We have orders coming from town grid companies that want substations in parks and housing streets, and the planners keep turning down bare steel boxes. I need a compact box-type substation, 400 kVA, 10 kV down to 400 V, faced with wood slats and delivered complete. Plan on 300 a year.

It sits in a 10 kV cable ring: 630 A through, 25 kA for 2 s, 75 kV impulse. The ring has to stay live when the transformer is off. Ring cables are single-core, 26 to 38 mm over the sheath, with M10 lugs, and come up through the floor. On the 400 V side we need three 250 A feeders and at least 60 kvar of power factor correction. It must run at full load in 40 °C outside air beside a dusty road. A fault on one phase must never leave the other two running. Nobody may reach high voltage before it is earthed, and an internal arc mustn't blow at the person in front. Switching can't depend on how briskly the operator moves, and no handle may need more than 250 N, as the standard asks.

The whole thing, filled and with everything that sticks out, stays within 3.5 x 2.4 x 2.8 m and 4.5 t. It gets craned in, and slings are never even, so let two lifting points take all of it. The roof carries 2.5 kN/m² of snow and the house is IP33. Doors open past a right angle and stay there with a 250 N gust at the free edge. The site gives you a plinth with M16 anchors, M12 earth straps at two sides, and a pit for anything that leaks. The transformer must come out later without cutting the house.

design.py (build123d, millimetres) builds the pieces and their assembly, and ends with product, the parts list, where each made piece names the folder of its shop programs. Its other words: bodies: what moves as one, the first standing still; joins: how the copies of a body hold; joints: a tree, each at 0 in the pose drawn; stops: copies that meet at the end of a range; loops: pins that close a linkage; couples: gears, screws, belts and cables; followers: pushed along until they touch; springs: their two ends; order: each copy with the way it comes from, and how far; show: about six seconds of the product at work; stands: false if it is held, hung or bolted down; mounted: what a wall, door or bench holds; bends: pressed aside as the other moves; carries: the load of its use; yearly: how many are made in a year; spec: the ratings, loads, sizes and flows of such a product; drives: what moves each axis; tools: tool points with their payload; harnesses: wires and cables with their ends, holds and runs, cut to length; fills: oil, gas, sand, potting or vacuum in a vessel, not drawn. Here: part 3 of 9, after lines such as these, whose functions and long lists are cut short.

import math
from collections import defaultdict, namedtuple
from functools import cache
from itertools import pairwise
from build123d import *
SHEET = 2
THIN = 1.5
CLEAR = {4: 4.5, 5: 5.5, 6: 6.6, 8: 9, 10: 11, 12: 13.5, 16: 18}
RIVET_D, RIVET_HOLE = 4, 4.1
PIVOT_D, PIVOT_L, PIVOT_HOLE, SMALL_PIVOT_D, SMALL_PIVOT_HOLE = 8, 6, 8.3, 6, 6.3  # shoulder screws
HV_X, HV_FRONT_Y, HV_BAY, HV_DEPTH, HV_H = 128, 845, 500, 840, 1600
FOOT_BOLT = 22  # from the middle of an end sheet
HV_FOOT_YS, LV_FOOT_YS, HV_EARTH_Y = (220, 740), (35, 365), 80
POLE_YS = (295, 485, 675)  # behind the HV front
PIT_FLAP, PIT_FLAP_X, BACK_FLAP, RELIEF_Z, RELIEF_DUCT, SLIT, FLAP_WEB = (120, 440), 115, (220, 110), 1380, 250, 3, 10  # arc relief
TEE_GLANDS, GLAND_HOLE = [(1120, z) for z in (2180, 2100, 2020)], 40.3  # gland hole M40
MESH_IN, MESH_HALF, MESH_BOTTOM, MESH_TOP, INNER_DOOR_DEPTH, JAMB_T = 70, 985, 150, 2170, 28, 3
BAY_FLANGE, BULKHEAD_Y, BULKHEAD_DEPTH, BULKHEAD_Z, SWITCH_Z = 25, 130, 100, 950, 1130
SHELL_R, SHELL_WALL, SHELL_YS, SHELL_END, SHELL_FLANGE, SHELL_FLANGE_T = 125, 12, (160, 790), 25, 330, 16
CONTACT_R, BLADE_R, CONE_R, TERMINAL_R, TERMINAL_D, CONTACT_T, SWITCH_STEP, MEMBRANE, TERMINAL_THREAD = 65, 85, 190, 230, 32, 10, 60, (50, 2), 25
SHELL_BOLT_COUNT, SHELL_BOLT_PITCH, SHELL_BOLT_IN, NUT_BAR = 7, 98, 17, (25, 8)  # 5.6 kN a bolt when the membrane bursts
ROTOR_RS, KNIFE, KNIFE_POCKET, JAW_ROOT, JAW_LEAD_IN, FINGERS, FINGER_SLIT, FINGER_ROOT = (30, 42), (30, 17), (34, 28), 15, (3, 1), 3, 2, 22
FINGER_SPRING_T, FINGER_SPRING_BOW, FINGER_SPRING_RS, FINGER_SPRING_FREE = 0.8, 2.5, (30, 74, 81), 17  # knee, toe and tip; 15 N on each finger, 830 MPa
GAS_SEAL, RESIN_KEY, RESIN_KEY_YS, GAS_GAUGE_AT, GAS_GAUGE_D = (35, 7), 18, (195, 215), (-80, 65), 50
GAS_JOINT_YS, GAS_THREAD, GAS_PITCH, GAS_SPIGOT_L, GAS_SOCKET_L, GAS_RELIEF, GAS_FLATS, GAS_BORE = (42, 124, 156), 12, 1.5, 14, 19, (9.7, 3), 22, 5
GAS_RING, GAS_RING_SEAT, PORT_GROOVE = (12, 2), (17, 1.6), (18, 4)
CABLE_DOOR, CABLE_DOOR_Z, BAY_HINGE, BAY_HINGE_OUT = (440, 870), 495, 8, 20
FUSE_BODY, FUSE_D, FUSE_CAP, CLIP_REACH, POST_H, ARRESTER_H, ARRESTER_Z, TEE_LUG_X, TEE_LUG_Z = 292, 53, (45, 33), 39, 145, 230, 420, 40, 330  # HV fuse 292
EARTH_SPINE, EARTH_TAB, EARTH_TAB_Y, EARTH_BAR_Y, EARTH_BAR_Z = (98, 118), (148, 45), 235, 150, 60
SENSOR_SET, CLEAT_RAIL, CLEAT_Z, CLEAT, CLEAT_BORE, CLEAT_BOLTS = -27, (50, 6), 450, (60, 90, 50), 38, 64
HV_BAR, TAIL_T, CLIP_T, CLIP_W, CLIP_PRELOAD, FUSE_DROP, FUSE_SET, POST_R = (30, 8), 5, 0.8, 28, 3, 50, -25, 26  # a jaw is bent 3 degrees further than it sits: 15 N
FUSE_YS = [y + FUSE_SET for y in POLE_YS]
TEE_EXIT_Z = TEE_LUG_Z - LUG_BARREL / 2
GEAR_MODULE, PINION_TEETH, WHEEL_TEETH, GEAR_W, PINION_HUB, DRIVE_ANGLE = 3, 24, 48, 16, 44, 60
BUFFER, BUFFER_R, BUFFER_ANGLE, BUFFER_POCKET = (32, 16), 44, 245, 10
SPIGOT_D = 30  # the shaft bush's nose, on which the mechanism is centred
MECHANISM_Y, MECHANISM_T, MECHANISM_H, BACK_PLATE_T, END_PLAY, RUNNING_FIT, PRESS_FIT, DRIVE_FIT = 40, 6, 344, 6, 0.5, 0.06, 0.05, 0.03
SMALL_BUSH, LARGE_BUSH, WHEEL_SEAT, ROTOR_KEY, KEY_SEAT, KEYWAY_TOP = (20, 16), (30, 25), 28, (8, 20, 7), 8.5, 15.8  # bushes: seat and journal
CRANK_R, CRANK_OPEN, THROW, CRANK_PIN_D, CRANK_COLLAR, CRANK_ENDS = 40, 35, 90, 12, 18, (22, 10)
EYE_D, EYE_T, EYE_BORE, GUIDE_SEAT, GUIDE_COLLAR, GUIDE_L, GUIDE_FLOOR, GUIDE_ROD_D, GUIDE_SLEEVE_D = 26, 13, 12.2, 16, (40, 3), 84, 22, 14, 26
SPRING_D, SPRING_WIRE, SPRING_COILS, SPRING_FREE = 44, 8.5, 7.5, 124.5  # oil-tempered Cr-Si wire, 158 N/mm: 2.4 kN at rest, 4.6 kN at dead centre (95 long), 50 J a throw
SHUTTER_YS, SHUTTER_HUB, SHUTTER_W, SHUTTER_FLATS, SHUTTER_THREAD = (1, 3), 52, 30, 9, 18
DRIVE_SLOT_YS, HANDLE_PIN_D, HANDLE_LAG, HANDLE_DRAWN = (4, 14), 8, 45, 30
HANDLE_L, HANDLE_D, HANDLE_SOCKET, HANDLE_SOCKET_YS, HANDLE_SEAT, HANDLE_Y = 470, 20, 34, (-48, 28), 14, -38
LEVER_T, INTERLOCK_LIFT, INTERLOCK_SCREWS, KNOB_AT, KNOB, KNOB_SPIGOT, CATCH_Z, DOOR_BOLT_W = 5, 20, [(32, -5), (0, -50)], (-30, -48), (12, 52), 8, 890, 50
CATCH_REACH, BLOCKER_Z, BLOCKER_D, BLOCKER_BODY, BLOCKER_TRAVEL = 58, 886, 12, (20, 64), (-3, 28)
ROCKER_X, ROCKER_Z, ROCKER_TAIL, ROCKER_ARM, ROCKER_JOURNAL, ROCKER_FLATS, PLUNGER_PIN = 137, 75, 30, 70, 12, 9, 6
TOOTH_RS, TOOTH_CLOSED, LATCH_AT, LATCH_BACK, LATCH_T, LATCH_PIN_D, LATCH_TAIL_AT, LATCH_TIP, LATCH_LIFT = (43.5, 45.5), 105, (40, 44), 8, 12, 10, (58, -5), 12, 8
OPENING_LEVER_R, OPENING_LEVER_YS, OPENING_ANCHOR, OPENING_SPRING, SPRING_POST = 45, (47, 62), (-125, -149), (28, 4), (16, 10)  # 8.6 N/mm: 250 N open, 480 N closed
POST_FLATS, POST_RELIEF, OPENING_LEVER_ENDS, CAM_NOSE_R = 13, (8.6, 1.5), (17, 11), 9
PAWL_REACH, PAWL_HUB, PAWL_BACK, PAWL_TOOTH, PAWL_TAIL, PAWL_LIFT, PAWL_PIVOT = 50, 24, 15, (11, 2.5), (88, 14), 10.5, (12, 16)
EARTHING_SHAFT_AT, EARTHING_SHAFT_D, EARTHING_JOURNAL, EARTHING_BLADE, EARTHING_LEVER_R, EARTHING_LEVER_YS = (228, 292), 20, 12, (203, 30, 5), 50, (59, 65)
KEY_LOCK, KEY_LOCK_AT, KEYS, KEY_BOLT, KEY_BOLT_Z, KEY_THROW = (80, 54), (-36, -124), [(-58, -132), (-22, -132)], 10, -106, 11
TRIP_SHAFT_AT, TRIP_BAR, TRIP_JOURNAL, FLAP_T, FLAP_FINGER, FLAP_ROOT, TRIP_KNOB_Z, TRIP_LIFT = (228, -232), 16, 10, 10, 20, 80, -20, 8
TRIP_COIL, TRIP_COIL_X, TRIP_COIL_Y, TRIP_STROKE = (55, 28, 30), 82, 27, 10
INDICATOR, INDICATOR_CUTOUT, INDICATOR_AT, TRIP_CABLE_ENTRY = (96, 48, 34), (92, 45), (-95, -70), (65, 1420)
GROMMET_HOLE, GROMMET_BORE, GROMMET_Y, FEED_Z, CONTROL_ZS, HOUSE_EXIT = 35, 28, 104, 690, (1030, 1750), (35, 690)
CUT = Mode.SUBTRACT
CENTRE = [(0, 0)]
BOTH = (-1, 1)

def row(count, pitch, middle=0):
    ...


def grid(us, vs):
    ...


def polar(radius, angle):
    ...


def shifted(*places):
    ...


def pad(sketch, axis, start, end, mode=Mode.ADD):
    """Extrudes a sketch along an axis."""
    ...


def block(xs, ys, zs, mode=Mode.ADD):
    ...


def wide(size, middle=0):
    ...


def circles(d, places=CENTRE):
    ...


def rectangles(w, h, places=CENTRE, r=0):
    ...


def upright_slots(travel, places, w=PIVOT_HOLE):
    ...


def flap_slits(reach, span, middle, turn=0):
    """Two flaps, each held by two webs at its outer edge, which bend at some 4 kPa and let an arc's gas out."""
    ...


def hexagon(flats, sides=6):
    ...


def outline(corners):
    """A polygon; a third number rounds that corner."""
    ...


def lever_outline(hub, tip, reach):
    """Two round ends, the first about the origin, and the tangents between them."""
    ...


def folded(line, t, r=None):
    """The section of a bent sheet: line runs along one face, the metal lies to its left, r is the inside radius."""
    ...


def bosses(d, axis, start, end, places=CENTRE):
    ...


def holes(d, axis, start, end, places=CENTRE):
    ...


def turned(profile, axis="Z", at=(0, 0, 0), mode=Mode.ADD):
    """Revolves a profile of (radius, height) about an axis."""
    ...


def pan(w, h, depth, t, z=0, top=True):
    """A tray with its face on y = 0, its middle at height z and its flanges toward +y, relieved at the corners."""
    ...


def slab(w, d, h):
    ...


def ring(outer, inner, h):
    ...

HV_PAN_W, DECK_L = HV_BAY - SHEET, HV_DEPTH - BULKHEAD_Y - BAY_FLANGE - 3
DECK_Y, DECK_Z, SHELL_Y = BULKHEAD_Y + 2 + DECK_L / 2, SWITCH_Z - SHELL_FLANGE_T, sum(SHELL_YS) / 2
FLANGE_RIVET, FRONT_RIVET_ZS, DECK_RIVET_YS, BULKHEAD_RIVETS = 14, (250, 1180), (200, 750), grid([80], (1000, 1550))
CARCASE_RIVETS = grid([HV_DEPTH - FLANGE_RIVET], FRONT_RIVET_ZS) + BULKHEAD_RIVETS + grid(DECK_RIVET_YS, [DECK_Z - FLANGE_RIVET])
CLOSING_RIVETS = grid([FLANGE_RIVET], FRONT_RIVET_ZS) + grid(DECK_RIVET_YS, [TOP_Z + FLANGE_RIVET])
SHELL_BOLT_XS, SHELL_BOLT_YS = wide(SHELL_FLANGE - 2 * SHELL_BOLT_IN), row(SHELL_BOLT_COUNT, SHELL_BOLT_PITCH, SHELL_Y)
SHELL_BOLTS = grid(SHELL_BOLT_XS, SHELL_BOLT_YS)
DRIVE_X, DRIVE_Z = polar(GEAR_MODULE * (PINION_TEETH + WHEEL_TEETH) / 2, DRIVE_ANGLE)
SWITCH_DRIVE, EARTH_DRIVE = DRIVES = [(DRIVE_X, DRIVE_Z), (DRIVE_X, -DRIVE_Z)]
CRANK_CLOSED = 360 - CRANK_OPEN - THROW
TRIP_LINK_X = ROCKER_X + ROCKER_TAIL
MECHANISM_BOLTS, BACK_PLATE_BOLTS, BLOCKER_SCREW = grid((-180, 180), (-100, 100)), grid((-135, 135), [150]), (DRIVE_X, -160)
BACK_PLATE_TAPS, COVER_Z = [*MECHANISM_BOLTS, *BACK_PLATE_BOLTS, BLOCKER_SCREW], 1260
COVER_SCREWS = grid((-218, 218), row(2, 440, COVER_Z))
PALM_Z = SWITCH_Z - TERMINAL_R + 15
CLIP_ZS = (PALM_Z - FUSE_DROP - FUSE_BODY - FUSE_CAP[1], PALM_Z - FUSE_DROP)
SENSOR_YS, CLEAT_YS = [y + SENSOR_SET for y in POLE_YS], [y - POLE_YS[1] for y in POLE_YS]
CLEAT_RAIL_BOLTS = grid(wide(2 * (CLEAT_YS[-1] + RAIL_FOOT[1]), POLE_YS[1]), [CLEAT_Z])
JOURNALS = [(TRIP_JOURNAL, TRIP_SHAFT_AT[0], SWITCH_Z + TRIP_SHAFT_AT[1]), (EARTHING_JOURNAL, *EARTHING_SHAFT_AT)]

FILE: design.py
def bay_sheet(depth, height, foot=0, bolts=()):
    """An upright sheet between two bays; an end sheet has a foot toward the side given, an inner one an ear for a sling."""
    with BuildPart() as sheet:
        if foot:
            pad(folded([(-foot * SHEET / 2, height), (-foot * SHEET / 2, 0), (foot * 2 * FOOT_BOLT, 0)][::foot], SHEET), "Y", 0, depth)
            holes(CLEAR[10], "Z", 0, SHEET, grid([foot * FOOT_BOLT], bolts))
        else:
            block(wide(SHEET), (0, depth), (0, height))
            pad(rectangles(110, 140, [(0.4 * depth, height)], 30) - circles(30, [(0.4 * depth, height + 25)]), "X", *wide(SHEET))
    return sheet.part


def hv_sheet(foot):
    with BuildPart() as sheet:
        add(bay_sheet(HV_DEPTH, HV_H, foot, HV_FOOT_YS + (HV_EARTH_Y,) * (foot < 0)))
        holes(RIVET_HOLE, "X", *wide(SHEET), CARCASE_RIVETS + CLOSING_RIVETS)
        pad(rectangles(HV_BAR[1] + 0.5, HV_BAR[0] + 0.5, grid([EARTH_BAR_Y + HV_BAR[1] / 2], EARTH_BAR_ZS[:1 + (foot < 0)])), "X", *wide(SHEET), CUT)
        if foot == 0:
            pad(rectangles(680, 320, [(POLE_YS[1] - 5, SWITCH_Z + TERMINAL_R)], 20), "X", *wide(SHEET), CUT)  # 130 of air round the busbars
            holes(CLEAR[10], "X", *wide(SHEET), grid(SENSOR_YS, [PALM_Z]) + CLEAT_RAIL_BOLTS)
        if foot < 0:
            holes(CLEAR[10], "X", *wide(SHEET), grid(FUSE_YS, (CLIP_ZS[0], ARRESTER_Z)))
            holes(GLAND_HOLE, "X", *wide(SHEET), grid(FUSE_YS, [TEE_EXIT_Z]))
            holes(GROMMET_HOLE, "X", *wide(SHEET), [TRIP_CABLE_ENTRY])
    return sheet.part


def make_hv_ring_end_sheet():
    return hv_sheet(1)


def make_hv_inner_sheet():
    return hv_sheet(0)


def make_hv_tee_end_sheet():
    return hv_sheet(-1)


def make_hv_bay_front():
    with BuildPart() as front:
        pan(HV_PAN_W, HV_H, BAY_FLANGE, THIN, z=HV_H / 2)
        pad(rectangles(CABLE_DOOR[0] - 40, CABLE_DOOR[1] - 40, [(0, CABLE_DOOR_Z)], 10), "Y", 0, THIN, CUT)
        pad(rectangles(410, 590, [(0, COVER_Z)], 10), "Y", 0, THIN, CUT)
        holes(3.7, "Y", 0, THIN, COVER_SCREWS)
        for d, x, z in JOURNALS:
            holes(d + 0.3, "Y", 0, THIN, [(x, z)])
        holes(RIVET_HOLE, "X", *wide(HV_BAY), grid([FLANGE_RIVET], FRONT_RIVET_ZS))
    return front.part


def make_hv_bay_back():
    span, reach = BACK_FLAP
    with BuildPart() as back:
        pan(HV_PAN_W, HV_H, BAY_FLANGE, THIN, z=HV_H / 2)
        pad(Pos(0, RELIEF_Z) * flap_slits(reach, span, (reach + SLIT) / 2, 90), "Y", 0, THIN, CUT)
        for d, x, z in JOURNALS:
            holes(d + 0.3, "Y", 0, THIN, [(-x, z)])
        holes(RIVET_HOLE, "X", *wide(HV_BAY), grid([FLANGE_RIVET], FRONT_RIVET_ZS))
    return back.part


def make_hv_bulkhead():
    with BuildPart() as wall:  # drawn from behind
        pan(HV_PAN_W, HV_H - BULKHEAD_Z, BULKHEAD_DEPTH, THIN, z=(HV_H + BULKHEAD_Z) / 2 - SWITCH_Z)
        holes(SPIGOT_D + 2, "Y", 0, THIN)
        holes(GAS_FLATS + 8, "Y", 0, THIN, [(-GAS_GAUGE_AT[0], GAS_GAUGE_AT[1])])
        holes(GROMMET_HOLE + 6, "X", 0, HV_BAY / 2, [(BULKHEAD_Y + THIN - TRIP_CABLE_ENTRY[0], TRIP_CABLE_ENTRY[1] - SWITCH_Z)])
        holes(CLEAR[6] + 1, "Y", 0, THIN, [(-x, z) for x, z in BACK_PLATE_TAPS])
        holes(RIVET_HOLE, "X", *wide(HV_BAY), [(BULKHEAD_Y + THIN - y, z - SWITCH_Z) for y, z in BULKHEAD_RIVETS])
        for x, y in ((DRIVE_X, MECHANISM_Y), (TRIP_LINK_X, MECHANISM_Y), (DRIVE_X + EARTHING_LEVER_R + 3, EARTHING_LEVER_YS[0])):
            block(wide(DOOR_BOLT_W + 4, -x), (BULKHEAD_Y - y - 2, BULKHEAD_DEPTH), wide(10, BULKHEAD_Z - SWITCH_Z), CUT)
    return wall.part


@cache
def make_hv_bay_top():
    with BuildPart() as top:
        pan(HV_PAN_W, DECK_L, BAY_FLANGE, THIN, z=DECK_Y)
        holes(RIVET_HOLE, "X", *wide(HV_BAY), grid([FLANGE_RIVET], DECK_RIVET_YS))
    return top.part


def make_hv_deck():
    with BuildPart() as deck:
        add(make_hv_bay_top())
        pad(rectangles(2 * SHELL_R + 6, SHELL_YS[1] - SHELL_YS[0] + 6, [(0, SHELL_Y)], 3), "Y", 0, THIN, CUT)
        holes(CLEAR[8], "Y", 0, THIN, SHELL_BOLTS)
    return deck.part


def knob_slot(x, z, lift):
    pad(upright_slots(lift, [(x, z + lift / 2)], KNOB[0] + 2), "Y", -THIN, 0, CUT)


@cache
def make_mechanism_cover():
    screws = [(x, z - SWITCH_Z) for x, z in COVER_SCREWS]
    with BuildPart() as cover:
        pad(rectangles(464, 620, [(0, COVER_Z - SWITCH_Z)], 5), "Y", -THIN, 0)
        for d, places in ((5.2, screws), (44, CENTRE), (HANDLE_SOCKET + 4, DRIVES), (GAS_GAUGE_D - 4, [GAS_GAUGE_AT])):
            holes(d, "Y", -THIN, 0, places)
        pad(rectangles(*INDICATOR_CUTOUT, [INDICATOR_AT], 3), "Y", -THIN, 0, CUT)
        knob_slot(*shifted(EARTH_DRIVE, KNOB_AT), INTERLOCK_LIFT)
    return cover.part


def make_tee_mechanism_cover():
    with BuildPart() as cover:
        add(make_mechanism_cover())
        holes(25, "Y", -THIN, 0, KEYS)
        knob_slot(TRIP_LINK_X, TRIP_KNOB_Z, TRIP_LIFT)
    return cover.part


def make_cable_door():
    with BuildPart() as door:
        pan(*CABLE_DOOR, INNER_DOOR_DEPTH, SHEET)
        pad(rectangles(160, 100, [(0, 230)], 10), "Y", 0, SHEET, CUT)
    return door.part


def make_door_window():
    return slab(190, 130, 5)


def make_door_catch():
    with BuildPart() as angle:
        pad(folded([(CATCH_REACH, -20), (CATCH_REACH, 0), (SHEET - INNER_DOOR_DEPTH, 0), (SHEET - INNER_DOOR_DEPTH, -30)], 3), "X", *wide(DOOR_BOLT_W + 20))
        pad(rectangles(DOOR_BOLT_W + 2, LEVER_T + 2, [(0, MECHANISM_Y - 3)]), "Z", -3, 0, CUT)
    return angle.part


BLOCKER_SEAT = BULKHEAD_Y + THIN


def make_blocker_bracket():
    drop = BLOCKER_SCREW[1] + SWITCH_Z - BLOCKER_Z
    with BuildPart() as strap:
        pad(upright_slots(drop, [(0, drop / 2)], 30), "Y", BLOCKER_SEAT, BLOCKER_SEAT + LEVER_T)
        holes(8, "Y", BLOCKER_SEAT, BLOCKER_SEAT + LEVER_T)
        holes(CLEAR[6], "Y", BLOCKER_SEAT, BLOCKER_SEAT + LEVER_T, [(0, drop)])
    return strap.part


def make_blocker_body():
    d, mouth = BLOCKER_BODY
    with BuildPart() as body:
        bosses(d, "Y", mouth, BLOCKER_SEAT)
        pad(hexagon(d + 2), "Y", BLOCKER_SEAT - 8, BLOCKER_SEAT)
        bosses(8, "Y", BLOCKER_SEAT, BLOCKER_SEAT + 6)
        holes(BLOCKER_D + 0.1, "Y", mouth, mouth + 45)
    return body.part


def make_blocker_pin():
    r = BLOCKER_D / 2
    with BuildPart() as pin:  # as the door opens it follows the catch in under the lifted bar, which then can't drop and free the earth crank
        turned([(0, CATCH_REACH), (r, CATCH_REACH, 1), (r, CATCH_REACH + 48), (0, CATCH_REACH + 48)], "Y")
    return pin.part


def make_bay_hinge_pin_half():
    with BuildPart() as half:
        block((-14, 6), (BAY_HINGE_OUT - 3, BAY_HINGE_OUT), wide(80))
        bosses(7, "Z", *wide(80))
        for span in ((-40, -20), (20, 40)):
            bosses(12, "Z", *span)
            block(wide(5), (0, BAY_HINGE_OUT), span)
        block((-14, BAY_HINGE_OUT - INNER_DOOR_DEPTH), (-30, BAY_HINGE_OUT), wide(40))  # meets the door's face at 90 degrees
    return half.part


def make_bay_hinge_door_half():
    span = wide(39.8)
    with BuildPart() as half:
        bosses(12, "Z", *span)
        block((0, BAY_HINGE), wide(5), span)
        block((BAY_HINGE - 1.5, BAY_HINGE), (0, BAY_HINGE_OUT - 1), span)
        holes(7.1, "Z", *span)
    return half.part


# Load switch, about its shaft: closed, open after 60 degrees, earthed after 120

SLIT_XS = row(FINGERS - 1, (KNIFE[0] + FINGER_SLIT) / FINGERS)
EARTH_ANGLE = 90 + SWITCH_STEP
EARTH_TURN = Rot(0, 180 - EARTH_ANGLE, 0)
EARTH_TAB_AT = shifted(polar(EARTH_TAB[0], EARTH_ANGLE), polar(EARTH_TAB[1], EARTH_ANGLE - 90))
GAS_LINE, PORT_YS = Pos(GAS_GAUGE_AT[0], 0, GAS_GAUGE_AT[1]), (GAS_JOINT_YS[2], SHELL_YS[0] + SHELL_END)
PORT_GROOVE_YS = wide(PORT_GROOVE[1], SHELL_YS[0] + SHELL_END / 2)
EARTH_BAR_ZS, EARTH_DROPPER_X = (EARTH_BAR_Z, SWITCH_Z + EARTH_TAB_AT[1]), -1.5 * HV_BAY - FOOT_BOLT


@cache
def make_upper_terminal():
    with BuildPart() as rod:
        bosses(TERMINAL_D, "Z", CONTACT_R, TERMINAL_R)
        for side in BOTH:
            block(wide(TERMINAL_D), (side * CONTACT_T / 2, side * TERMINAL_D), (CONTACT_R, BLADE_R + 10), CUT)
        holes(10, "Z", TERMINAL_R - TERMINAL_THREAD, TERMINAL_R)
    return rod.part


@cache
def make_lower_terminal():
    with BuildSketch() as shape:  # the blade's tail meets the arc both closed and earthed
        Circle(BLADE_R + 15)
        Polygon((0, 0), polar(200, -100), polar(200, SWITCH_STEP - 82), align=None, mode=Mode.INTERSECT)
        with Locations((0, -TERMINAL_R / 2)):
            Rectangle(30, TERMINAL_R)
        Circle(CONTACT_R, mode=CUT)
        with Locations((0, PALM_Z - SWITCH_Z)):
            Circle(CLEAR[10] / 2, mode=CUT)  # takes a lug M10
    with BuildPart() as contact:
        pad(shape.sketch, "Y", *wide(CONTACT_T))
    return contact.part


def make_ring_terminal():
    x = POST_H - HV_PAN_W / 2
    with BuildPart() as contact:  # its arm is bolted to a capacitive post, which also braces the palm
        add(make_lower_terminal())
        pad(folded([(-10, CONTACT_T / 2), (x, CONTACT_T / 2), (x, SENSOR_SET - 13)], CONTACT_T), "Z", *wide(30, PALM_Z - SWITCH_Z))
        holes(CLEAR[10], "X", x, x + CONTACT_T, [(SENSOR_SET, PALM_Z - SWITCH_Z)])
    return contact.part


@cache
def make_earth_contact():
    (inner, outer), (r, rise), face = EARTH_SPINE, EARTH_TAB, CONTACT_T / 2
    with BuildPart() as spine:  # its tab leaves the shell at the side, and turns up in front of it
        block((-outer, -inner), (EARTH_TAB_Y, POLE_YS[-1] + 25), wide(CONTACT_T))
        block((-r, -inner), wide(30, EARTH_TAB_Y), wide(CONTACT_T))
        pad(folded([(EARTH_TAB_Y + 15, face), (EARTH_BAR_Y, face), (EARTH_BAR_Y, rise + 18)], CONTACT_T), "X", *wide(30, -r))
        holes(10, "Y", EARTH_BAR_Y - CONTACT_T, EARTH_BAR_Y, [(-r, rise)])
    return spine.part


def make_earth_blade():
    back = EARTH_SPINE[0] + 12
    with BuildPart() as blade:  # brazed astride the spine
        block((-back, -CONTACT_R), wide(CONTACT_T), wide(KNIFE[0]))
        block((-back, -EARTH_SPINE[0]), wide(CONTACT_T), wide(CONTACT_T + 0.1), CUT)
    return blade.part


def switch_shell(side, terminal):
    front, back = SHELL_YS
    with BuildPart() as shell:
        bosses(2 * SHELL_R, "Y", front, back)
        block(wide(SHELL_FLANGE), SHELL_YS, (0, -side * SHELL_R), CUT)
        block(wide(SHELL_FLANGE), SHELL_YS, (0, side * SHELL_FLANGE_T))
        for y in POLE_YS:
            turned([(0, side * 105), (44, side * 105), (28, side * CONE_R, 6), (0, side * CONE_R)], at=(0, y, 0))
        holes(2 * (SHELL_R - SHELL_WALL), "Y", front + SHELL_END, back - SHELL_END)
        holes(40, "Y", front, front + SHELL_END)
        holes(24.2, "Y", back - SHELL_END, back - 12)
        holes(CLEAR[8], "Z", 0, side * SHELL_FLANGE_T, SHELL_BOLTS)
        with Locations(*grid([0], POLE_YS)):
            add(terminal, mode=CUT)
        if side > 0:
            with Locations(EARTH_TURN):
                add(make_earth_contact(), mode=CUT)
            with Locations(GAS_LINE):
                add(gas_port_blank(), mode=CUT)
        else:  # a thin spot bursts downward at some 6 bar
            holes(MEMBRANE[0], "Z", -SHELL_R, SHELL_WALL - SHELL_R - MEMBRANE[1], [(0, sum(POLE_YS[1:]) / 2)])
    return shell.part


def make_upper_switch_shell():
    return switch_shell(1, make_upper_terminal())


def make_lower_switch_shell():
    return switch_shell(-1, make_lower_terminal())


def make_shell_nut_bar():
    w, t = NUT_BAR
    with BuildPart() as bar:  # the bolts carry the gas's pressure; the bonded joint between the shells only seals
        block(wide(w), SHELL_YS, (-t, 0))
        holes(8, "Z", -t, 0, grid([0], SHELL_BOLT_YS))
    return bar.part


MECHANISM_FOOT = BULKHEAD_Y - BACK_PLATE_T
SHOULDER_YS = (MECHANISM_Y + MECHANISM_T + END_PLAY, MECHANISM_FOOT - END_PLAY)
SPRING_Y, LEVER_YS = sum(SHOULDER_YS) / 2, (MECHANISM_Y - END_PLAY - LEVER_T, MECHANISM_Y - END_PLAY)
SMALL_JOURNAL_R, LARGE_JOURNAL_R = ((bush[1] - RUNNING_FIT) / 2 for bush in (SMALL_BUSH, LARGE_BUSH))
GEAR_YS = (SHOULDER_YS[1] - SPRING_Y - GEAR_W, SHOULDER_YS[1] - SPRING_Y)  # from the spring's plane
ARM_YS = (EYE_T / 2 + END_PLAY, GEAR_YS[0] - END_PLAY)
KEY_Y, ROTOR_NOSE = SPRING_Y + GEAR_YS[0], SHUTTER_YS[0] + 0.2


@cache
def parallel_key(w, length, h):
    with BuildPart() as key:
        with BuildSketch():
            SlotOverall(length, w, rotation=90)
        extrude(amount=h)
    return key.part


@cache
def make_rotor_shaft():
    front, seat, back, r = SHOULDER_YS[0], SPRING_Y + ARM_YS[0], RESIN_KEY_YS[1] + 10, LARGE_JOURNAL_R
    with BuildPart() as shaft:
        turned([(0, ROTOR_NOSE), (SMALL_JOURNAL_R, ROTOR_NOSE), (SMALL_JOURNAL_R, front), (r - 1, front), (r - 1, seat - 3), (r, seat), (r, back), (0, back)], "Y")
        for side, (flats, span) in grid(BOTH, [(RESIN_KEY, RESIN_KEY_YS), (SHUTTER_FLATS, SHUTTER_YS)]):
            block(wide(40), span, (side * flats / 2, side * 20), CUT)
        with Locations((0, KEY_Y, KEY_SEAT)):
            add(parallel_key(ROTOR_KEY[0] - DRIVE_FIT, *ROTOR_KEY[1:]), mode=CUT)  # key seat P9
        holes(6, "Y", ROTOR_NOSE, SHUTTER_THREAD)
        holes(HANDLE_PIN_D, "X", *wide(2 * r), [(sum(OPENING_LEVER_YS) / 2, 0)])
    return shaft.part


@cache
def make_switch_knife():
    (w, t), (run, rise), gap = KNIFE, JAW_LEAD_IN, CONTACT_T
    half = [(-w / 2, gap / 2 + rise), (run - w / 2, gap / 2), (w / 2 - run, gap / 2), (w / 2, gap / 2 + rise)]
    # Each end is three pairs of fingers, drawn as they lie on a contact. Steel leaves press them on, so that the warm copper bears no
    # lasting stress; off the contact they close by 0.25 a side, which the lead-ins take up. At 62 kA peak a finger is blown off with
    # 45 N and drawn on by the opposite jaw with 80 N. The pair that leaves last draws the arc, and the others stay clean.
    with BuildPart() as knife:
        pad(rectangles(w, 2 * BLADE_R, r=5), "Y", *wide(t))
        for side in BOTH:
            pad(rectangles(gap, 2 * (BLADE_R - JAW_ROOT), [(0, side * BLADE_R)], 4.5), "X", *wide(w), CUT)
            pad(upright_slots(2 * (BLADE_R - FINGER_ROOT), grid(SLIT_XS, [side * BLADE_R]), FINGER_SLIT), "Y", *wide(t), CUT)
            pad(outline(half + [(x, -y) for x, y in half[::-1]]), "Z", side * (CONTACT_R - 4), side * BLADE_R, CUT)
    return knife.part


@cache
def make_finger_spring():
    (w, t), (knee, toe, tip) = KNIFE, FINGER_SPRING_RS
    half = [(t / 2, JAW_ROOT), (t / 2 + FINGER_SPRING_BOW, knee), (t / 2, toe), (t / 2 + 1, tip)]
    with BuildPart() as leaf:  # as fitted: its middle is cast in against the knife, and a tongue bears on each finger's back
        pad(folded(half[::-1] + [(y, -z) for y, z in half], FINGER_SPRING_T, 5 * FINGER_SPRING_T), "X", *wide(w))
        pad(upright_slots(2 * (tip - knee - 5), grid(SLIT_XS, wide(2 * tip)), FINGER_SLIT), "Y", 0, t, CUT)
    return leaf.part


FINGER_SPRING_SEATS = [[Pos(0, y) * Rot(0, 0, turn) for y in POLE_YS] for turn in (0, 180)]


def make_switch_rotor():
    front, back = SHELL_YS[0] + SHELL_END + 0.3, SHELL_YS[1] - SHELL_END - 0.3
    r, crest = ROTOR_RS
    ribs = [p for pair in pairwise(POLE_YS) for y in row(3, 45, sum(pair) / 2) for p in ((r, y - 8), (crest, y - 3, 2), (crest, y + 3, 2), (r, y + 8))]
    with BuildPart() as rotor:  # ribs lengthen the creepage between the poles
        turned([(0, front), (r, front, 2), *ribs, (r, back, 2), (12, back), (12, back + 12), (0, back + 12)], "Y")
        add(make_rotor_shaft(), mode=CUT)
        with Locations(*grid([0], POLE_YS)):
            add(make_switch_knife(), mode=CUT)
        for seats in FINGER_SPRING_SEATS:
            with Locations(*seats):
                add(make_finger_spring(), mode=CUT)
        for side in BOTH:  # pockets leave fingers and leaves free to their roots
            pad(rectangles(*KNIFE_POCKET, grid([0], POLE_YS), 2), "Z", side * (JAW_ROOT - 1), side * r, CUT)
    return rotor.part


def make_shaft_bush():
    r, bore, nose = (SPIGOT_D - RUNNING_FIT) / 2, LARGE_BUSH[1] / 2, MECHANISM_FOOT - SHELL_YS[0]
    with BuildPart() as bush:  # the shaft's only bearing at this end
        turned([(bore, nose), (r - 1, nose), (r, nose + 1), (r, 0), (20, 0), (20, SHELL_END), (bore, SHELL_END)])
        holes(GAS_SEAL[0], "Z", SHELL_END - GAS_SEAL[1], SHELL_END)
    return bush.part


def make_gas_seal():
    r, h = GAS_SEAL[0] / 2 + 0.1, GAS_SEAL[1]
    with BuildPart() as seal:  # its lip faces the gas
        turned([(r, 0), (r, h), (r - 1.5, h), (r - 1.5, 1.5), (14.5, 1.5), (14.5, h - 1), (12.3, h - 1.5), (13.3, 0)])
    return seal.part


# Gas line. A port is cast into the upper shell, and a self-sealing valve screws into it, through which the switch is filled. The gauge's
# pipe opens that valve as it is screwed in, so the gauge is changed without losing gas. Each joint is M12 x 1.5, with an O-ring in its face.

def gas_hexagon(*span):
    pad(Rot(0, 0, 90) * hexagon(GAS_FLATS), "Y", *span)


def gas_socket(mouth):
    holes(GAS_RING_SEAT[0], "Y", mouth, mouth + GAS_RING_SEAT[1])
    holes(GAS_THREAD, "Y", mouth, mouth + GAS_SOCKET_L)


def gas_thread(joint, male=False):
    return tapped(GAS_THREAD, "Y", *(GAS_JOINT_YS[joint] + y for y in ((GAS_SPIGOT_L, GAS_RELIEF[1]) if male else (GAS_RING_SEAT[1], GAS_SOCKET_L))), male=male, pitch=GAS_PITCH)


def gas_port_blank():
    with BuildPart() as port:  # hexagon and groove key it in the resin
        gas_hexagon(*PORT_YS)
        pad(circles(2 * GAS_FLATS) - circles(PORT_GROOVE[0]), "Y", *PORT_GROOVE_YS, CUT)
    return port.part


def make_gas_port():
    with BuildPart() as port:
        add(gas_port_blank())
        gas_socket(PORT_YS[0])
        holes(GAS_BORE, "Y", *PORT_YS)
    return port.part


def gas_fitting(mouth, shoulder):
    with BuildPart() as fitting:
        gas_hexagon(mouth, shoulder)
        bosses(GAS_RELIEF[0], "Y", shoulder, shoulder + GAS_RELIEF[1])
        bosses(GAS_THREAD, "Y", shoulder + GAS_RELIEF[1], shoulder + GAS_SPIGOT_L)
        gas_socket(mouth)
        holes(GAS_BORE, "Y", mouth, shoulder + GAS_SPIGOT_L)
    return fitting.part


def make_gas_valve():
    return gas_fitting(*GAS_JOINT_YS[1:])


def make_gauge_pipe():
    return gas_fitting(*GAS_JOINT_YS[:2])


def make_gas_ring():
    with BuildPart() as seal:  # squeezed by a fifth
        Torus(sum(GAS_RING) / 2, GAS_RING[1] / 2)
    return seal.part


def make_gas_gauge():
    r, (face, back), shoulder = GAS_GAUGE_D / 2, (6, 30), GAS_JOINT_YS[0]
    with BuildPart() as gauge:
        turned([(0, face + 2), (r - 3, face + 2), (r - 3, face), (r, face, 1), (r, back, 3), (0, back)], "Y")
        gas_hexagon(back, shoulder)
        bosses(GAS_THREAD, "Y", shoulder, shoulder + GAS_SPIGOT_L)
        holes(GAS_BORE, "Y", back, shoulder + GAS_SPIGOT_L)
    return gauge.part


# Mechanism. One spring stands between two cranks: the upper works the switch, the lower earths it. The hand lifts a crank over
# dead centre while its pin runs free in the slot of a loose wheel; in the last third of the throw the pin meets the slot's end, and
# the spring alone moves wheel, pinion and knives: 31 N m at the rotor, rising to 37, against 10 of friction. The damper in the spring
# keeps the knives to 2.5 m/s. Closed and earthed, the lower wheel meets a buffer; open, the resting crank catches its wheel within
# 11 degrees of the knives. A shutter on the rotor covers the shaft that must not be worked.

GEAR_RATIO = WHEEL_TEETH / PINION_TEETH
WHEEL_STEP = SWITCH_STEP / GEAR_RATIO
FREE_RUN = THROW - WHEEL_STEP
CRANK_PIN_AT = polar(CRANK_R, CRANK_OPEN)
BUFFER_AT = shifted(EARTH_DRIVE, polar(BUFFER_R, BUFFER_ANGLE))
GUIDE_SPAN = 2 * (DRIVE_Z - CRANK_PIN_AT[1])
SPRING_FITTED = GUIDE_SPAN - 2 * GUIDE_SEAT
TRIP_COIL_SCREWS = grid(row(2, 30, TRIP_COIL_X), [ROCKER_Z - ROCKER_ARM])
FRAME_TAPS = [shifted(EARTH_DRIVE, place) for place in INTERLOCK_SCREWS]
PAWL_ANGLE = CRANK_CLOSED - 270  # the way in which the closed crank's pin would start back
PAWL_AT = shifted(SWITCH_DRIVE, polar(CRANK_R, CRANK_CLOSED), polar(-PAWL_REACH, PAWL_ANGLE))
KEY_LOCK_SCREWS = grid(row(2, KEY_LOCK[0] - 20, KEY_LOCK_AT[0]), [KEY_LOCK_AT[1]])


def spur_gear(teeth, phase):
    pitch_r = GEAR_MODULE * teeth / 2
    base, root, tip = pitch_r * math.cos(math.radians(20)), pitch_r - 1.25 * GEAR_MODULE, pitch_r + GEAR_MODULE

    def half_tooth(r):
        involute = [math.tan(a) - a for a in (math.radians(20), math.acos(min(base / r, 1)))]
        return math.degrees((math.pi * GEAR_MODULE / 2 - 0.1) / (2 * pitch_r) + involute[0] - involute[1])

    foot = max(base, root + 0.5)
    radii = [foot + (tip - foot) * k / 4 for k in range(5)]
    with BuildSketch() as shape:
        with BuildLine():
            for middle in (360 * (k + phase) / teeth for k in range(teeth)):
                for side in BOTH:
                    flank = [polar(r, middle + side * half_tooth(r)) for r in [root] + radii]
                    Line(*flank[:2])
                    Spline(*flank[1:])
                CenterArc((0, 0), tip, middle - half_tooth(tip), 2 * half_tooth(tip))
                CenterArc((0, 0), root, middle + half_tooth(root), 360 / teeth - 2 * half_tooth(root))
        make_face()
    return shape.sketch


def swept_bar(w, reach, start, end):
    """What a radial bar covers as it swings between two angles."""
    with BuildSketch() as fan:
        Polygon((0, 0), *(polar(reach, angle) for angle in row(5, (end - start) / 4, (start + end) / 2)), align=None)
        for angle in (start, end):
            Rectangle(reach, w, angle, (Align.MIN, Align.CENTER))
    return fan.sketch

def crank_slot(centre, start, play, sweep=THROW, r=CRANK_R, d=CRANK_PIN_D):
    with BuildSketch() as slot:
        with Locations(centre):
            SlotArc(Edge.make_circle(r, start_angle=start, end_angle=start + sweep), d + play)
    return slot.sketch


def make_switch_pinion():
    with BuildPart() as pinion:
        pad(spur_gear(PINION_TEETH, 0), "Y", *GEAR_YS)
        bosses(PINION_HUB, "Y", ARM_YS[0], GEAR_YS[0])
        holes(2 * LARGE_JOURNAL_R - PRESS_FIT, "Y", 0, GEAR_YS[1])
        block(wide(ROTOR_KEY[0]), (0, GEAR_YS[1]), (0, KEYWAY_TOP), CUT)  # keyway DIN 6885
    return pinion.part


def make_slotted_wheel():
    with BuildPart() as wheel:
        pad(spur_gear(WHEEL_TEETH, 0.5), "Y", *wide(GEAR_W))
        holes(WHEEL_SEAT, "Y", *wide(GEAR_W))
        pad(crank_slot((0, 0), CRANK_OPEN, 0.2, FREE_RUN), "Y", *wide(GEAR_W), CUT)
        pad(crank_slot((0, 0), BUFFER_ANGLE - WHEEL_STEP + 0.5, 1, 2 * WHEEL_STEP - 1, BUFFER_R, BUFFER[0]), "Y", GEAR_W / 2 - BUFFER_POCKET, GEAR_W / 2, CUT)
    return wheel.part


@cache
def make_crank_arm():
    with BuildPart() as arm:
        pad(lever_outline(*CRANK_ENDS, (CRANK_R, 0)), "Y", *ARM_YS)
        holes(WHEEL_SEAT, "Y", *ARM_YS)
        holes(CRANK_PIN_D, "Y", *ARM_YS, [(CRANK_R, 0)])
    return arm.part


def make_crank_pin():
    r, seat, collar = (CRANK_PIN_D - RUNNING_FIT) / 2, (CRANK_PIN_D + DRIVE_FIT) / 2, CRANK_COLLAR / 2
    (front, back), nose, tail = ARM_YS, LEVER_YS[0] - SPRING_Y, GEAR_YS[1] + BACK_PLATE_T
    with BuildPart() as pin:
        turned([(0, nose), (r, nose), (r, -front - 4), (collar, -front - 4), (collar, -front), (seat, -front), (seat, back - 2), (r, back), (r, tail), (0, tail)], "Y")
    return pin.part


def make_operating_shaft():
    (front, back), (tip, floor), end = SHOULDER_YS, DRIVE_SLOT_YS, BULKHEAD_Y - 1
    with BuildPart() as shaft:
        turned([(0, tip), (LARGE_JOURNAL_R, tip), (LARGE_JOURNAL_R, front), (WHEEL_SEAT / 2 - 0.05, front), (WHEEL_SEAT / 2 - 0.05, back), (SMALL_JOURNAL_R, back), (SMALL_JOURNAL_R, end), (0, end)], "Y")
        for angle in (0, 180):  # past dead centre the shaft runs ahead of the handle
            pad(swept_bar(HANDLE_PIN_D + 0.2, WHEEL_SEAT, angle - HANDLE_LAG, angle), "Y", tip, floor, CUT)
    return shaft.part


def damper_eye(seat, *stem):
    r, (collar, t) = EYE_D / 2, GUIDE_COLLAR
    with BuildPart() as eye:
        turned([(0, -r), (r - 3, -r), (r, 3 - r), (r, seat - t), (collar / 2, seat - t), (collar / 2, seat), (GUIDE_SLEEVE_D / 2, seat), *stem])
        for side in BOTH:
            block(wide(EYE_D), (side * EYE_T / 2, side * r), wide(EYE_D), CUT)
        holes(EYE_BORE, "Y", *wide(EYE_T))
    return eye.part


def make_damper_body():
    r, bore = GUIDE_SLEEVE_D / 2, GUIDE_ROD_D / 2
    return damper_eye(GUIDE_SEAT, (r, GUIDE_L - 3), (r - 1, GUIDE_L), (bore, GUIDE_L), (bore, GUIDE_FLOOR), (0, GUIDE_FLOOR))


def make_damper_rod():
    r, pilot = GUIDE_ROD_D / 2 - 0.1, GUIDE_SEAT + 3
    return damper_eye(GUIDE_SEAT, (GUIDE_SLEEVE_D / 2, pilot), (r, pilot), (r, GUIDE_L - 1), (r - 1, GUIDE_L), (0, GUIDE_L))


def make_drive_spring():
    return ring(SPRING_D, SPRING_D - 2 * SPRING_WIRE, SPRING_FITTED)


def crank_stops(*span):
    for centre, start in zip(DRIVES, (CRANK_CLOSED, CRANK_OPEN)):
        pad(crank_slot(centre, start, 0.3), "Y", *span, CUT)


def gauge_window(*span):
    """The mechanism comes off over the gauge, and the gas stays in."""
    holes(GAS_GAUGE_D + 4, "Y", *span, [GAS_GAUGE_AT])


def make_mechanism_frame():
    half = [(-198, MECHANISM_FOOT - MECHANISM_T), (-160, MECHANISM_FOOT - MECHANISM_T), (-160, MECHANISM_Y)]
    with BuildPart() as hat:
        pad(folded(half + [(-x, y) for x, y in half[::-1]], MECHANISM_T), "Z", *wide(MECHANISM_H))
        for d, places in ((SMALL_BUSH[0], CENTRE), (LARGE_BUSH[0], DRIVES), (6, FRAME_TAPS), (10, [PAWL_AT]), (CLEAR[6], TRIP_COIL_SCREWS + KEY_LOCK_SCREWS), (ROCKER_JOURNAL, [(ROCKER_X, ROCKER_Z)])):
            holes(d, "Y", MECHANISM_Y, SPRING_Y, places)
        holes(CLEAR[6], "Y", SPRING_Y, MECHANISM_FOOT, MECHANISM_BOLTS)
        crank_stops(MECHANISM_Y, SPRING_Y)
        gauge_window(MECHANISM_Y, SPRING_Y)
        pad(rectangles(*INDICATOR_CUTOUT, [INDICATOR_AT]), "Y", MECHANISM_Y, SPRING_Y, CUT)
    return hat.part


def make_mechanism_back_plate():
    with BuildPart() as plate:
        pad(rectangles(396, MECHANISM_H, r=8), "Y", MECHANISM_FOOT, BULKHEAD_Y)
        for d, places in ((SPIGOT_D, CENTRE), (SMALL_BUSH[0], DRIVES), (BUFFER[0] - 0.4, [BUFFER_AT]), (6, BACK_PLATE_TAPS), (10, [OPENING_ANCHOR]), (ROCKER_JOURNAL, [(ROCKER_X, ROCKER_Z)])):
            holes(d, "Y", MECHANISM_FOOT, BULKHEAD_Y, places)
        crank_stops(MECHANISM_FOOT, BULKHEAD_Y)
        gauge_window(MECHANISM_FOOT, BULKHEAD_Y)
    return plate.part


def plate_bush(size):
    return ring(size[0] + PRESS_FIT, size[1] + PRESS_FIT, MECHANISM_T)  # the bore closes as it is pressed in


def make_small_plate_bush():
    return plate_bush(SMALL_BUSH)


def make_large_plate_bush():
    return plate_bush(LARGE_BUSH)


def make_position_shutter():
    with BuildSketch() as shape:
        Circle(SHUTTER_HUB / 2)
        for angle in (-DRIVE_ANGLE, DRIVE_ANGLE + 2 * SWITCH_STEP):
            reach = polar(math.hypot(DRIVE_X, DRIVE_Z) - SHUTTER_W / 4, angle)
            SlotCenterPoint(Vector(reach) / 2, reach, SHUTTER_W)
        with Locations((0, -17), (0, 17)):  # these lie as the knives do
            Rectangle(5, 10, mode=CUT)
    with BuildPart() as plate:
        pad(shape.sketch, "Y", *SHUTTER_YS)
        pad(circles(SMALL_BUSH[1] + 0.1) - rectangles(20, 10, grid([0], wide(SHUTTER_FLATS + 10.1))), "Y", *SHUTTER_YS, CUT)
    return plate.part


def make_interlock_bar():
    foot, earthed = CATCH_Z - SWITCH_Z + DRIVE_Z - INTERLOCK_LIFT + 4, polar(CRANK_R, CRANK_OPEN + THROW)
    half = [(48, 56, 30), (48, -62, 8), (DOOR_BOLT_W / 2, -62, 4), (DOOR_BOLT_W / 2, foot, 4)]
    with BuildPart() as bar:  # the lower crank's pin runs in its gate: the bar lifts only when earthed, and then holds the crank
        pad(outline(half + [(-x, *rest) for x, *rest in half[::-1]]), "Y", *LEVER_YS)
        pad(crank_slot((0, 0), CRANK_OPEN, 1), "Y", *LEVER_YS, CUT)
        pad(upright_slots(INTERLOCK_LIFT, [shifted(earthed, (0, -INTERLOCK_LIFT / 2))], CRANK_PIN_D + 1), "Y", *LEVER_YS, CUT)
        pad(upright_slots(INTERLOCK_LIFT, [(0, -INTERLOCK_LIFT / 2)], LARGE_BUSH[1] + 1), "Y", *LEVER_YS, CUT)
        pad(upright_slots(INTERLOCK_LIFT - 0.2, [(x, z - INTERLOCK_LIFT / 2) for x, z in INTERLOCK_SCREWS]), "Y", *LEVER_YS, CUT)
        holes(KNOB_SPIGOT + 0.2, "Y", *LEVER_YS, [KNOB_AT])
        block(wide(2 * KEY_THROW, -48), LEVER_YS, wide(KEY_BOLT + 1.5, KEY_BOLT_Z + DRIVE_Z - INTERLOCK_LIFT), CUT)  # for the key interlock's bolt
    return bar.part


def make_slide_knob():
    d, length = KNOB
    with BuildPart() as knob:  # the cover comes off over it
        turned([(0, 1 - LEVER_T), (KNOB_SPIGOT / 2, 1 - LEVER_T), (KNOB_SPIGOT / 2, 0), (d / 2, 0), (d / 2, length, 3), (0, length)])
    return knob.part


def make_handle_socket():
    with BuildPart() as socket:
        bosses(HANDLE_SOCKET, "Y", *HANDLE_SOCKET_YS)
        holes(LARGE_BUSH[1] + 0.2, "Y", DRIVE_SLOT_YS[0] - 2, HANDLE_SOCKET_YS[1])
        holes(HANDLE_PIN_D, "X", *wide(HANDLE_SOCKET), [(DRIVE_SLOT_YS[1] - HANDLE_PIN_D / 2, 0)])
        block((HANDLE_SEAT, HANDLE_SOCKET), (HANDLE_SOCKET_YS[0], HANDLE_Y + 10), wide(HANDLE_SOCKET), CUT)  # seat of the bar
    return socket.part


def make_handle_bar():
    with BuildPart() as bar:
        turned([(0, 0), (HANDLE_D / 2, 0), (HANDLE_D / 2, HANDLE_L, 5), (0, HANDLE_L)])
    return bar.part


# Trip. The tee's crank closes the switch not by its pin but by a tooth, through a latch on the wheel, and so stretches the opening
# spring as the knives go in. A fuse's striker, through flap, lever and link, the trip coil or the knob on the link turns the rocker
# (4 N m), whose finger lifts the latch: the opening spring, with 20 N m, opens all three poles while the crank stays where it is.
# A trip that is held knocks the latch off in the closing stroke itself. Turning the crank back to open resets the latch.
# The handle can't draw the knives out slowly: a pawl drops behind the closed crank's pin, and only the rotor lifts it, by a cam on the
# opening lever, as a trip brings it to open.

TOOTH_ANGLE, LATCH_TURN = TOOTH_CLOSED - CRANK_CLOSED, TOOTH_CLOSED + WHEEL_STEP - 90
LATCH_YS = (SPRING_Y + ARM_YS[1] - LATCH_T, SPRING_Y + ARM_YS[1])
LATCH_STOP_D = 6
LATCH_STOP_AT = shifted(polar(26, 180 - LATCH_LIFT), polar(LATCH_BACK + LATCH_STOP_D / 2 + 0.1, 90 - LATCH_LIFT))
OPENING_ANGLE, OPENING_SPAN = math.degrees(math.atan2(*OPENING_ANCHOR[::-1])), math.hypot(*OPENING_ANCHOR) - OPENING_LEVER_R
POST_REACH = (MECHANISM_FOOT - OPENING_LEVER_YS[1]) / 2


def make_tee_crank_arm():
    with BuildPart() as arm:  # the latch rides on the low land before the tooth, and after a trip on the high one
        add(make_crank_arm())
        for r, sweep in zip(TOOTH_RS, (-FREE_RUN - 10, WHEEL_STEP + 10)):
            pad(circles(2 * r) & outline([(0, 0), polar(2 * r, TOOTH_ANGLE), polar(2 * r, TOOTH_ANGLE + sweep)]), "Y", *ARM_YS)
        holes(WHEEL_SEAT, "Y", *ARM_YS)
    return arm.part


def make_tee_wheel():
    with BuildSketch() as seats:
        for d, place in ((LATCH_PIN_D - 2, LATCH_AT), (LATCH_STOP_D, shifted(LATCH_AT, LATCH_STOP_AT))):
            with Locations(Rot(0, 0, LATCH_TURN) * Pos(*place)):
                Circle(d / 2)
    with BuildPart() as wheel:
        pad(spur_gear(WHEEL_TEETH, 0.5), "Y", *wide(GEAR_W))
        holes(WHEEL_SEAT, "Y", *wide(GEAR_W))
        pad(crank_slot((0, 0), CRANK_CLOSED, 0.2), "Y", *wide(GEAR_W), CUT)
        pad(seats.sketch, "Y", *wide(GEAR_W), CUT)
    return wheel.part


def make_trip_latch():
    nose, sole, tail, knee = 0.1 - LATCH_AT[0], TOOTH_RS[0] - LATCH_AT[1], LATCH_TAIL_AT[0] - LATCH_AT[0], (LATCH_TAIL_AT[1] - LATCH_AT[1]) / 2
    with BuildPart() as latch:  # the tooth pushes almost in line with its pivot, and so hardly turns it
        pad(lever_outline(LATCH_PIN_D, LATCH_TIP / 2, (tail, knee)) + upright_slots(-knee, [(tail, 1.5 * knee)], LATCH_TIP), "Y", *LATCH_YS)
        pad(outline([(0, sole), (0, LATCH_BACK), (nose, LATCH_BACK, 3), (nose, sole)]), "Y", *LATCH_YS)
        holes(LATCH_PIN_D, "Y", *LATCH_YS)
    return latch.part


def make_latch_pin():
    r, seat, head, (face, back) = (LATCH_PIN_D - RUNNING_FIT) / 2, (LATCH_PIN_D + DRIVE_FIT) / 2, LATCH_YS[0] - 7, (SPRING_Y + y for y in GEAR_YS)
    with BuildPart() as pin:
        turned([(0, head - 2), (r + 3, head - 2), (r + 3, head), (r, head), (r, face), (seat - 1, face), (seat - 1, back - 1), (0, back - 1)], "Y")
    return pin.part


LATCH_SPRING_TIPS = [(-28, LATCH_YS[0] - 6, 11.6), (-15, LATCH_YS[0] + 8, LATCH_BACK + 0.6)]  # under the stop pin, and over the latch's back


def make_latch_spring():
    wire, r = 1.2, LATCH_PIN_D / 2 + 1
    (x0, front, z0), (x1, hook, z1), back = *LATCH_SPRING_TIPS, LATCH_YS[0] - 1
    with BuildPart() as spring:  # as fitted
        pad(circles(2 * r + wire) - circles(2 * r - wire), "Y", front - wire / 2, back + wire / 2)
        for start, end in (((0, front, r), (x0, front, z0)), ((-r, back, 0), (x1, back, z1)), ((x1, back - wire / 4, z1), (x1, hook, z1))):
            leg = Vector(end) - Vector(start)
            extrude(Plane(start, z_dir=leg) * circles(wire - 0.05), amount=leg.length)
    return spring.part


def make_rocker_shaft():
    (front, back), r, nose = SHOULDER_YS, (ROCKER_JOURNAL - 2 * RUNNING_FIT) / 2, LEVER_YS[0] + 0.2
    with BuildPart() as shaft:
        turned([(0, nose), (r, nose), (r, front), (r + 1.5, front), (r + 1.5, back), (r, back), (r, BULKHEAD_Y - 1), (0, BULKHEAD_Y - 1)], "Y")
        for side in BOTH:
            block(wide(20), LEVER_YS, (side * ROCKER_FLATS / 2, side * 10), CUT)
        holes(6, "Y", nose, nose + SHUTTER_THREAD)
    return shaft.part


def make_trip_finger():
    tip = shifted(SWITCH_DRIVE, polar(LATCH_TAIL_AT[0] + LATCH_TIP + END_PLAY, TOOTH_CLOSED - 90), polar(LATCH_TAIL_AT[1], TOOTH_CLOSED), (-ROCKER_X, -ROCKER_Z))
    with BuildPart() as finger:
        pad(lever_outline(14, LATCH_TIP / 2, tip), "Y", *LATCH_YS)
        holes(ROCKER_JOURNAL + 3, "Y", *LATCH_YS)
    return finger.part


def make_trip_rocker():
    with BuildSketch() as shape:
        Circle(14)
        SlotCenterPoint((ROCKER_TAIL / 2, 0), (ROCKER_TAIL, 0), 18)
        SlotCenterPoint((0, -ROCKER_ARM / 2), (0, -ROCKER_ARM - 2), 18)
    with BuildPart() as rocker:
        pad(shape.sketch, "Y", *LEVER_YS)
        pad(circles(ROCKER_JOURNAL) & rectangles(20, ROCKER_FLATS + 0.1), "Y", *LEVER_YS, CUT)
        holes(5, "Y", *LEVER_YS, [(ROCKER_TAIL, 0)])
        pad(upright_slots(4, [(0, -ROCKER_ARM)], PLUNGER_PIN + 0.3), "Y", *LEVER_YS, CUT)
    return rocker.part


OPENING_LEVER_TIP = polar(OPENING_LEVER_R, OPENING_ANGLE + SWITCH_STEP)
PAWL_YS = (SHOULDER_YS[0], MECHANISM_Y + MECHANISM_T + PAWL_PIVOT[1] - END_PLAY)
PAWL_LEAN = math.degrees(math.asin((OPENING_LEVER_ENDS[0] + PAWL_TAIL[1] / 2) / math.hypot(*PAWL_AT)))  # dropped, its tail lies on the lever's hub
PAWL_TAIL_ANGLE = math.degrees(math.atan2(*PAWL_AT[::-1])) - 180 + PAWL_LEAN
CAM_R = polar(math.hypot(*PAWL_AT), PAWL_LEAN + PAWL_LIFT)[1] - PAWL_TAIL[1] / 2
CAM_ANGLE = PAWL_TAIL_ANGLE + PAWL_LIFT + 90 + SWITCH_STEP


def make_crank_pawl():
    (w, depth), (length, tail), throat = PAWL_TOOTH, PAWL_TAIL, CRANK_PIN_D / 2 + END_PLAY
    face, tip = PAWL_REACH + throat, polar(length, PAWL_TAIL_ANGLE - PAWL_ANGLE)
    hook = [(0, 0), (0, PAWL_HUB / 2), (PAWL_REACH, PAWL_BACK), (face + w, PAWL_BACK, 8), (face + w, depth, 3), (face + 2, -depth), (face, -depth), (face, throat, 4),
            (PAWL_REACH - 2 * throat, throat, 6), polar(PAWL_HUB, PAWL_TAIL_ANGLE - PAWL_ANGLE)]
    with BuildSketch() as shape:
        Circle(PAWL_HUB / 2)
        SlotCenterPoint(Vector(tip) / 2, tip, tail)
        add(outline(hook))
        fillet(shape.vertices().sort_by_distance(hook[-1])[0], tail / 2)
    with BuildPart() as pawl:  # it falls by its weight; the pin pulls in line with the pivot, and can't lift it
        pad(shape.sketch, "Y", *PAWL_YS)
        holes(PAWL_PIVOT[0], "Y", *PAWL_YS)
    return pawl.part


def make_pawl_screw():
    r, length = (PAWL_PIVOT[0] - RUNNING_FIT) / 2, PAWL_PIVOT[1]
    with BuildPart() as screw:
        turned([(0, -16), (5, -16), (5, 0), (r, 0), (r, length), (9, length), (9, length + 9), (0, length + 9)])
        pad(hexagon(6), "Z", length + 4, length + 9, CUT)
    return screw.part


def opening_lever_blank():
    with BuildPart() as lever:  # its cam holds the pawl up from open to earthed
        pad(lever_outline(*OPENING_LEVER_ENDS, OPENING_LEVER_TIP), "Y", *OPENING_LEVER_YS)
        pad(lever_outline(OPENING_LEVER_ENDS[0], CAM_NOSE_R, polar(CAM_R - CAM_NOSE_R, CAM_ANGLE)), "Y", *OPENING_LEVER_YS)
        pad(circles(2 * CAM_R) & outline([(0, 0), polar(2 * CAM_R, CAM_ANGLE), polar(2 * CAM_R, CAM_ANGLE + SWITCH_STEP + 5)]), "Y", *OPENING_LEVER_YS)
        holes(10, "Y", *OPENING_LEVER_YS, [OPENING_LEVER_TIP])
    return lever.part


def make_opening_lever():
    with BuildPart() as lever:  # in line with its spring when the switch is open
        add(opening_lever_blank())
        holes(LARGE_BUSH[1] - 2, "Y", *OPENING_LEVER_YS)
        holes(HANDLE_PIN_D, "X", *wide(60), [(sum(OPENING_LEVER_YS) / 2, 0)])
    return lever.part


def make_spring_post():
    (r, neck), (low, high) = (d / 2 for d in SPRING_POST), wide(OPENING_SPRING[1] + 2, POST_REACH)
    with BuildPart() as post:
        turned([(0, END_PLAY - BACK_PLATE_T), (5, END_PLAY - BACK_PLATE_T), (5, -POST_RELIEF[1]), (POST_RELIEF[0] / 2, -POST_RELIEF[1]), (POST_RELIEF[0] / 2, 0),
                (r, 0), (r, low), (neck, low), (neck, high), (r, high), (r, high + 5), (0, high + 5)])
        for side in BOTH:
            block((side * POST_FLATS / 2, side * r), wide(2 * r), (high, high + 5), CUT)
    return post.part


def make_opening_spring():
    d, wire = OPENING_SPRING
    eye = d / 2 - wire - SPRING_POST[1] / 2
    with BuildPart() as spring:  # from the middle of one post to the other's
        pad(circles(d + 0.2) - circles(d - 2 * wire), "Z", eye + 7, OPENING_SPAN - eye - 7)
        with Locations(*(Location((0, 0, z), (90, 0, 0)) for z in (eye, OPENING_SPAN - eye))):
            Torus((d - wire) / 2, wire / 2)
    return spring.part


TRIP_LINK_YS, TRIP_LEVER_L = [y - LEVER_T - END_PLAY for y in LEVER_YS], TRIP_SHAFT_AT[0] - TRIP_LINK_X


def make_trip_link():
    low, high = TRIP_SHAFT_AT[1], ROCKER_Z
    with BuildPart() as strip:
        pad(upright_slots(high - low, [(0, (low + high) / 2)], 20), "Y", *TRIP_LINK_YS)
        holes(SMALL_PIVOT_HOLE, "Y", *TRIP_LINK_YS, grid([0], (low, high)))
        holes(KNOB_SPIGOT + 0.2, "Y", *TRIP_LINK_YS, [(0, TRIP_KNOB_Z)])
    return strip.part
